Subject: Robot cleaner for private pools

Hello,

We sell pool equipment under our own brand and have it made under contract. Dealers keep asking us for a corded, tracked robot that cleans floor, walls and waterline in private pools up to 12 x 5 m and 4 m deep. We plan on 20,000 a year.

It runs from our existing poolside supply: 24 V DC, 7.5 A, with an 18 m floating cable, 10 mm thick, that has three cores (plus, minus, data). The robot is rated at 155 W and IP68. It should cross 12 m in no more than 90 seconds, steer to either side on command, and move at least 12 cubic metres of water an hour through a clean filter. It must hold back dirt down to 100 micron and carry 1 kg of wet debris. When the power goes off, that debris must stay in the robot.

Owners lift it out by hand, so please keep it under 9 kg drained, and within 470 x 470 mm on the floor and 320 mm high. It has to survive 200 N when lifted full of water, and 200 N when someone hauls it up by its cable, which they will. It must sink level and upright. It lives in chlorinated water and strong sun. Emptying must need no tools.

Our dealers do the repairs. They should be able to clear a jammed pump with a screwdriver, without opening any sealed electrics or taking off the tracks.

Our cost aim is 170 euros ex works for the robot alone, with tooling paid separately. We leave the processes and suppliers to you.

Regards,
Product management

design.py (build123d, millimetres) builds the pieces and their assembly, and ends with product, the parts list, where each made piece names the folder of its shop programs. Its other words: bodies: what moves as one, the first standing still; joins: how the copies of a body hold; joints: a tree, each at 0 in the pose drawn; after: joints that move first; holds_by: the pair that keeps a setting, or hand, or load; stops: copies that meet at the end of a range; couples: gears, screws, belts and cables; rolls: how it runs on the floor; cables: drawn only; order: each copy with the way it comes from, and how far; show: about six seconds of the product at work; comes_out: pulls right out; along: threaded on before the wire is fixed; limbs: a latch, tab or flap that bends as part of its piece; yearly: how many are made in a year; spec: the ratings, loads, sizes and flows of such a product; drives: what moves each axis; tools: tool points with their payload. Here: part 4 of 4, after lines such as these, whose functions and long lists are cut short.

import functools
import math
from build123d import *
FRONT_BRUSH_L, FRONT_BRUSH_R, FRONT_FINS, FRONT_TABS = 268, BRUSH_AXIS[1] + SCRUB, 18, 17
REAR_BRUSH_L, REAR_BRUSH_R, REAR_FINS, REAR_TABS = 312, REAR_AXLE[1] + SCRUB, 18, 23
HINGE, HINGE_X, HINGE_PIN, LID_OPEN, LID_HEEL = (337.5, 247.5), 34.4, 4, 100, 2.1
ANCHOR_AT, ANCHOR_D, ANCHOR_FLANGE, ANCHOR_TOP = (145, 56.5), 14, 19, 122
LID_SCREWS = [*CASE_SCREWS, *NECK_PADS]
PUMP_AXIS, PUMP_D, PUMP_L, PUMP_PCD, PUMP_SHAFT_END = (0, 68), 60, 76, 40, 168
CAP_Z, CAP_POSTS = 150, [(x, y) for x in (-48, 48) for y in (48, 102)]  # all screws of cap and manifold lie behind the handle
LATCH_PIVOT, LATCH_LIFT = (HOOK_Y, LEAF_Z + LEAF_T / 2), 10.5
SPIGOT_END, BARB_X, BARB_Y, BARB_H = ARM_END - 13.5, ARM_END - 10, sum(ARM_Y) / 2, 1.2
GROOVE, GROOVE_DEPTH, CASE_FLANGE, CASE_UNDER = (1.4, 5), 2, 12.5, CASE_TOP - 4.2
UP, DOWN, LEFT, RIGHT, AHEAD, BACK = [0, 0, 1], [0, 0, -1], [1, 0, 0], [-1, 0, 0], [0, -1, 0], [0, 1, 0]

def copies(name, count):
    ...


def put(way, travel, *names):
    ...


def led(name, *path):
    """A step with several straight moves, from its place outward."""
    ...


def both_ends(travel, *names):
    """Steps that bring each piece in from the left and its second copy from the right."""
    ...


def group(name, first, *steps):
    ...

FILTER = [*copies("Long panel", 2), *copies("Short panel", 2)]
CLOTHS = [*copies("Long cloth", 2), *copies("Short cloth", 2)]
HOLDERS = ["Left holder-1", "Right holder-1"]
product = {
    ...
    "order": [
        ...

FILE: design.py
        group("case lid", "Case lid-1", put(UP, 120, "@pump"), put(UP, 60, *copies("Pump flange screw", 4)),
              put(UP, 20, *copies("Socket O-ring", 3)), put(UP, 40, "Supply socket-1", "Servo socket-1", "Lamp socket-1"), put(DOWN, 30, *copies("Socket nut", 3))),
        group("cap", "Servo cap-1", put(UP, 60, "Servo-1", "Servo output-1"), put(UP, 40, *copies("Servo screw", 2)), put(UP, 40, "Servo gear-1"), put(UP, 30, "Servo gear screw-1")),
        # The pool cable's plug and anchor are first threaded through the pump cover, which waits on the cable for its turn
        group("motor unit", "Motor case-1", put(UP, 80, "Control board-1"), put(UP, 80, *copies("Board screw", 4)), put(RIGHT, 110, "@drive"), put(RIGHT, 30, *copies("Flange screw", 3)),
              put(UP, 20, "Case gasket-1"), put(UP, 90, "@case lid"), put(UP, 30, *copies("Case screw", len(LID_SCREWS))), put(DOWN, 60, "Cable anchor-1"), put(UP, 30, "Supply plug-1")),
        *(group(f"holder {k}", HOLDERS[k - 1], put(way, 25, f"Brush bush-{k}")) for k, way in ((1, RIGHT), (2, LEFT))),
        group("front brush", "Front tube-1", put(LEFT, FRONT_BRUSH_L + 10, "Front brush-1"), *both_ends(30, "Front adapter"), put(LEFT, 40, "@holder 1"), put(RIGHT, 40, "@holder 2")),
        group("rear roller", "Rear tube-1", put(LEFT, REAR_BRUSH_L + 10, "Rear brush-1"), *both_ends(30, "Rear adapter")),
        group("manifold", "Diverter-1", put(UP, 60, "Manifold floor-1"), put(UP, 60, "Manifold-1")),
        group("cover", "Pump cover-1", put(UP, 30, "Cable grommet-1")),
        group("window", "Window-1", put(BACK, 30, "Status lamp-1"), put(BACK, 30, *copies("Lamp screw", 2))),
        group("nose", "Nose-1", put(BACK, 220, "@window"), put(BACK, 200, *copies("Window screw", 2))),
        *(group(panel.lower(), cloth, put(UP, 150, panel)) for panel, cloth in zip([*FILTER, "Net frame-1"], [*CLOTHS, "Net-1"])),
        group("door", "Basket door-1", put(UP, 30, "Inlet valve-1")),
        group("basket", "Basket-1", *(led(f"@{panel.lower()}", [7 * k for k in way], [0, 0, -140]) for panel, way in zip(FILTER, (BACK, AHEAD, RIGHT, LEFT))),
              put(DOWN, 70, "@door"), *both_ends(20, "Door pivot"),
              put(UP, 30, "Basket handle-1"), put(AHEAD, 20, "Handle pivot-1"), put(BACK, 20, "Handle pivot-2"), put(UP, 150, "@net frame-1")),
        group("latch", "Latch-1", put(UP, 30, "Latch spring-1"), put(UP, 30, *copies("Grip screw", 2))),
        group("duct", "Lid duct-1", put(UP, 100, *copies("Lid float", 2))),
        group("lid", "Lid-1", put(DOWN, 70, "@latch"), put(DOWN, 70, *copies("Latch screw", 2)), put(DOWN, 110, "@duct"), put(DOWN, 90, *copies("Duct screw", 4)),
              put(UP, 50, "Top grille-1"), put(DOWN, 30, *copies("Grille screw", 2))),
        {"put": ["Tub-1"]}, put(DOWN, 20, "Intake skirt-1"), put(DOWN, 110, "Drain flap-1"), put(UP, 150, *copies("Basket spring", 4)),
        put(UP, 150, "@motor unit"), put(RIGHT, 50, "Pinion bush-1"), put(RIGHT, 70, "Pinion hub-1"), put(DOWN, 30, *copies("Leg screw", 4)), put(RIGHT, 40, "Pinion-1"), put(RIGHT, 60, "Pinion screw-1"),
        put(AHEAD, 250, "@nose"), put(BACK, 60, *copies("Nose screw", 2)), led("Lamp plug-1", [0, 0, 12], [-22, 40, 0], [0, 0, 170]),
        put(UP, 170, "Cheeks-1"), put(DOWN, 160, *copies("Side screw", 2)), put(UP, 140, *copies("Tail screw", 2)),
        # The pump goes in behind the handle, and so comes out for cleaning while nose, cheeks and tracks stay on
        led("Impeller-1", [0, 0, 16], [0, 30, 0], [0, 0, 130]), put(UP, 130, "Impeller screw-1"),
        led("@cap", [0, 0, 25], [0, 45, 0], [0, 0, 150]), put(UP, 150, *copies("Cap screw", 4)), put(UP, 170, "Servo plug-1"),
        led("@manifold", [0, 0, 21], [0, 60, 0], [0, 0, 120]), put(UP, 120, *copies("Manifold screw", 4)), put(LEFT, 70, "Left outlet-1"), put(RIGHT, 70, "Right outlet-1"),
        led("@cover", [0, 36, 13], [0, 0, 60]), put(UP, 60, *copies("Cover screw", 2)),
        put(LEFT, 70, "Trim weight-1"), put(RIGHT, 70, "Float-1"), *both_ends(70, "Side plate"), put(LEFT, 40, "Plate screw-1", "Plate screw-2"), put(RIGHT, 40, "Plate screw-3", "Plate screw-4"),
        put(DOWN, 90, "@front brush"), put(LEFT, 50, "Holder screw-1", "Holder screw-2"), put(RIGHT, 50, "Holder screw-3", "Holder screw-4"), put(RIGHT, 70, "Brush gear-1"), put(RIGHT, 80, "Brush gear screw-1"),
        put(BACK, 100, "@rear roller"), *both_ends(50, "Rear sleeve", "Wheel bushing", "Track", "Rear wheel", "Front wheel", "Rear wheel screw", "Wheel disc", "Disc screw", "Side panel"),
        put(UP, 250, "@basket"), put(UP, 120, "@lid"), put(LEFT, 100, "Hinge pin-1"),
    ],
    "show": [
        {"move": {"right wheel": 360, "impeller": 2880, "diverter": 0}, "seconds": 2, "steady": True},
        {"light": True, "seconds": 0.3},
        {"move": {"right wheel": 450, "impeller": 4320, "diverter": 90}, "seconds": 1, "steady": True},
        {"move": {"right wheel": 180, "impeller": 6480, "diverter": -90}, "seconds": 1.5, "steady": True},
        {"move": {"diverter": 0, "latch": LATCH_LIFT}, "seconds": 0.5},
        {"move": {"lid": LID_OPEN}, "seconds": 1},
        {"move": {"basket handle": 90}, "seconds": 0.5},
        {"move": {"basket": 160}, "seconds": 1},
    ],
    "spec": {
        "grams": 7500, "size": [420, 420, 290], "volts": 24, "watts": 155, "ip": 68,
        "loads": [
            {"on": "Nose-1", "newtons": 200, "way": [0, -0.55, 0.83], "at": [0, 25, 272]},  # lifted by its handle, full of water
            {"on": "Motor case-1", "newtons": 200, "way": UP, "at": [*ANCHOR_AT, CASE_UNDER]},  # hauled up by its cable
        ],
        "flows": [{"of": "water", "bar": 0.05, "in": [27, PUMP_AXIS[1], CAP_Z - 8], "out": out, "open": {"diverter": angle}}
                  for angle, out in ((0, [0, 270, 250]), (-90, [135, BARB_Y, 202]), (90, [-135, BARB_Y, 202]))],
    },
}
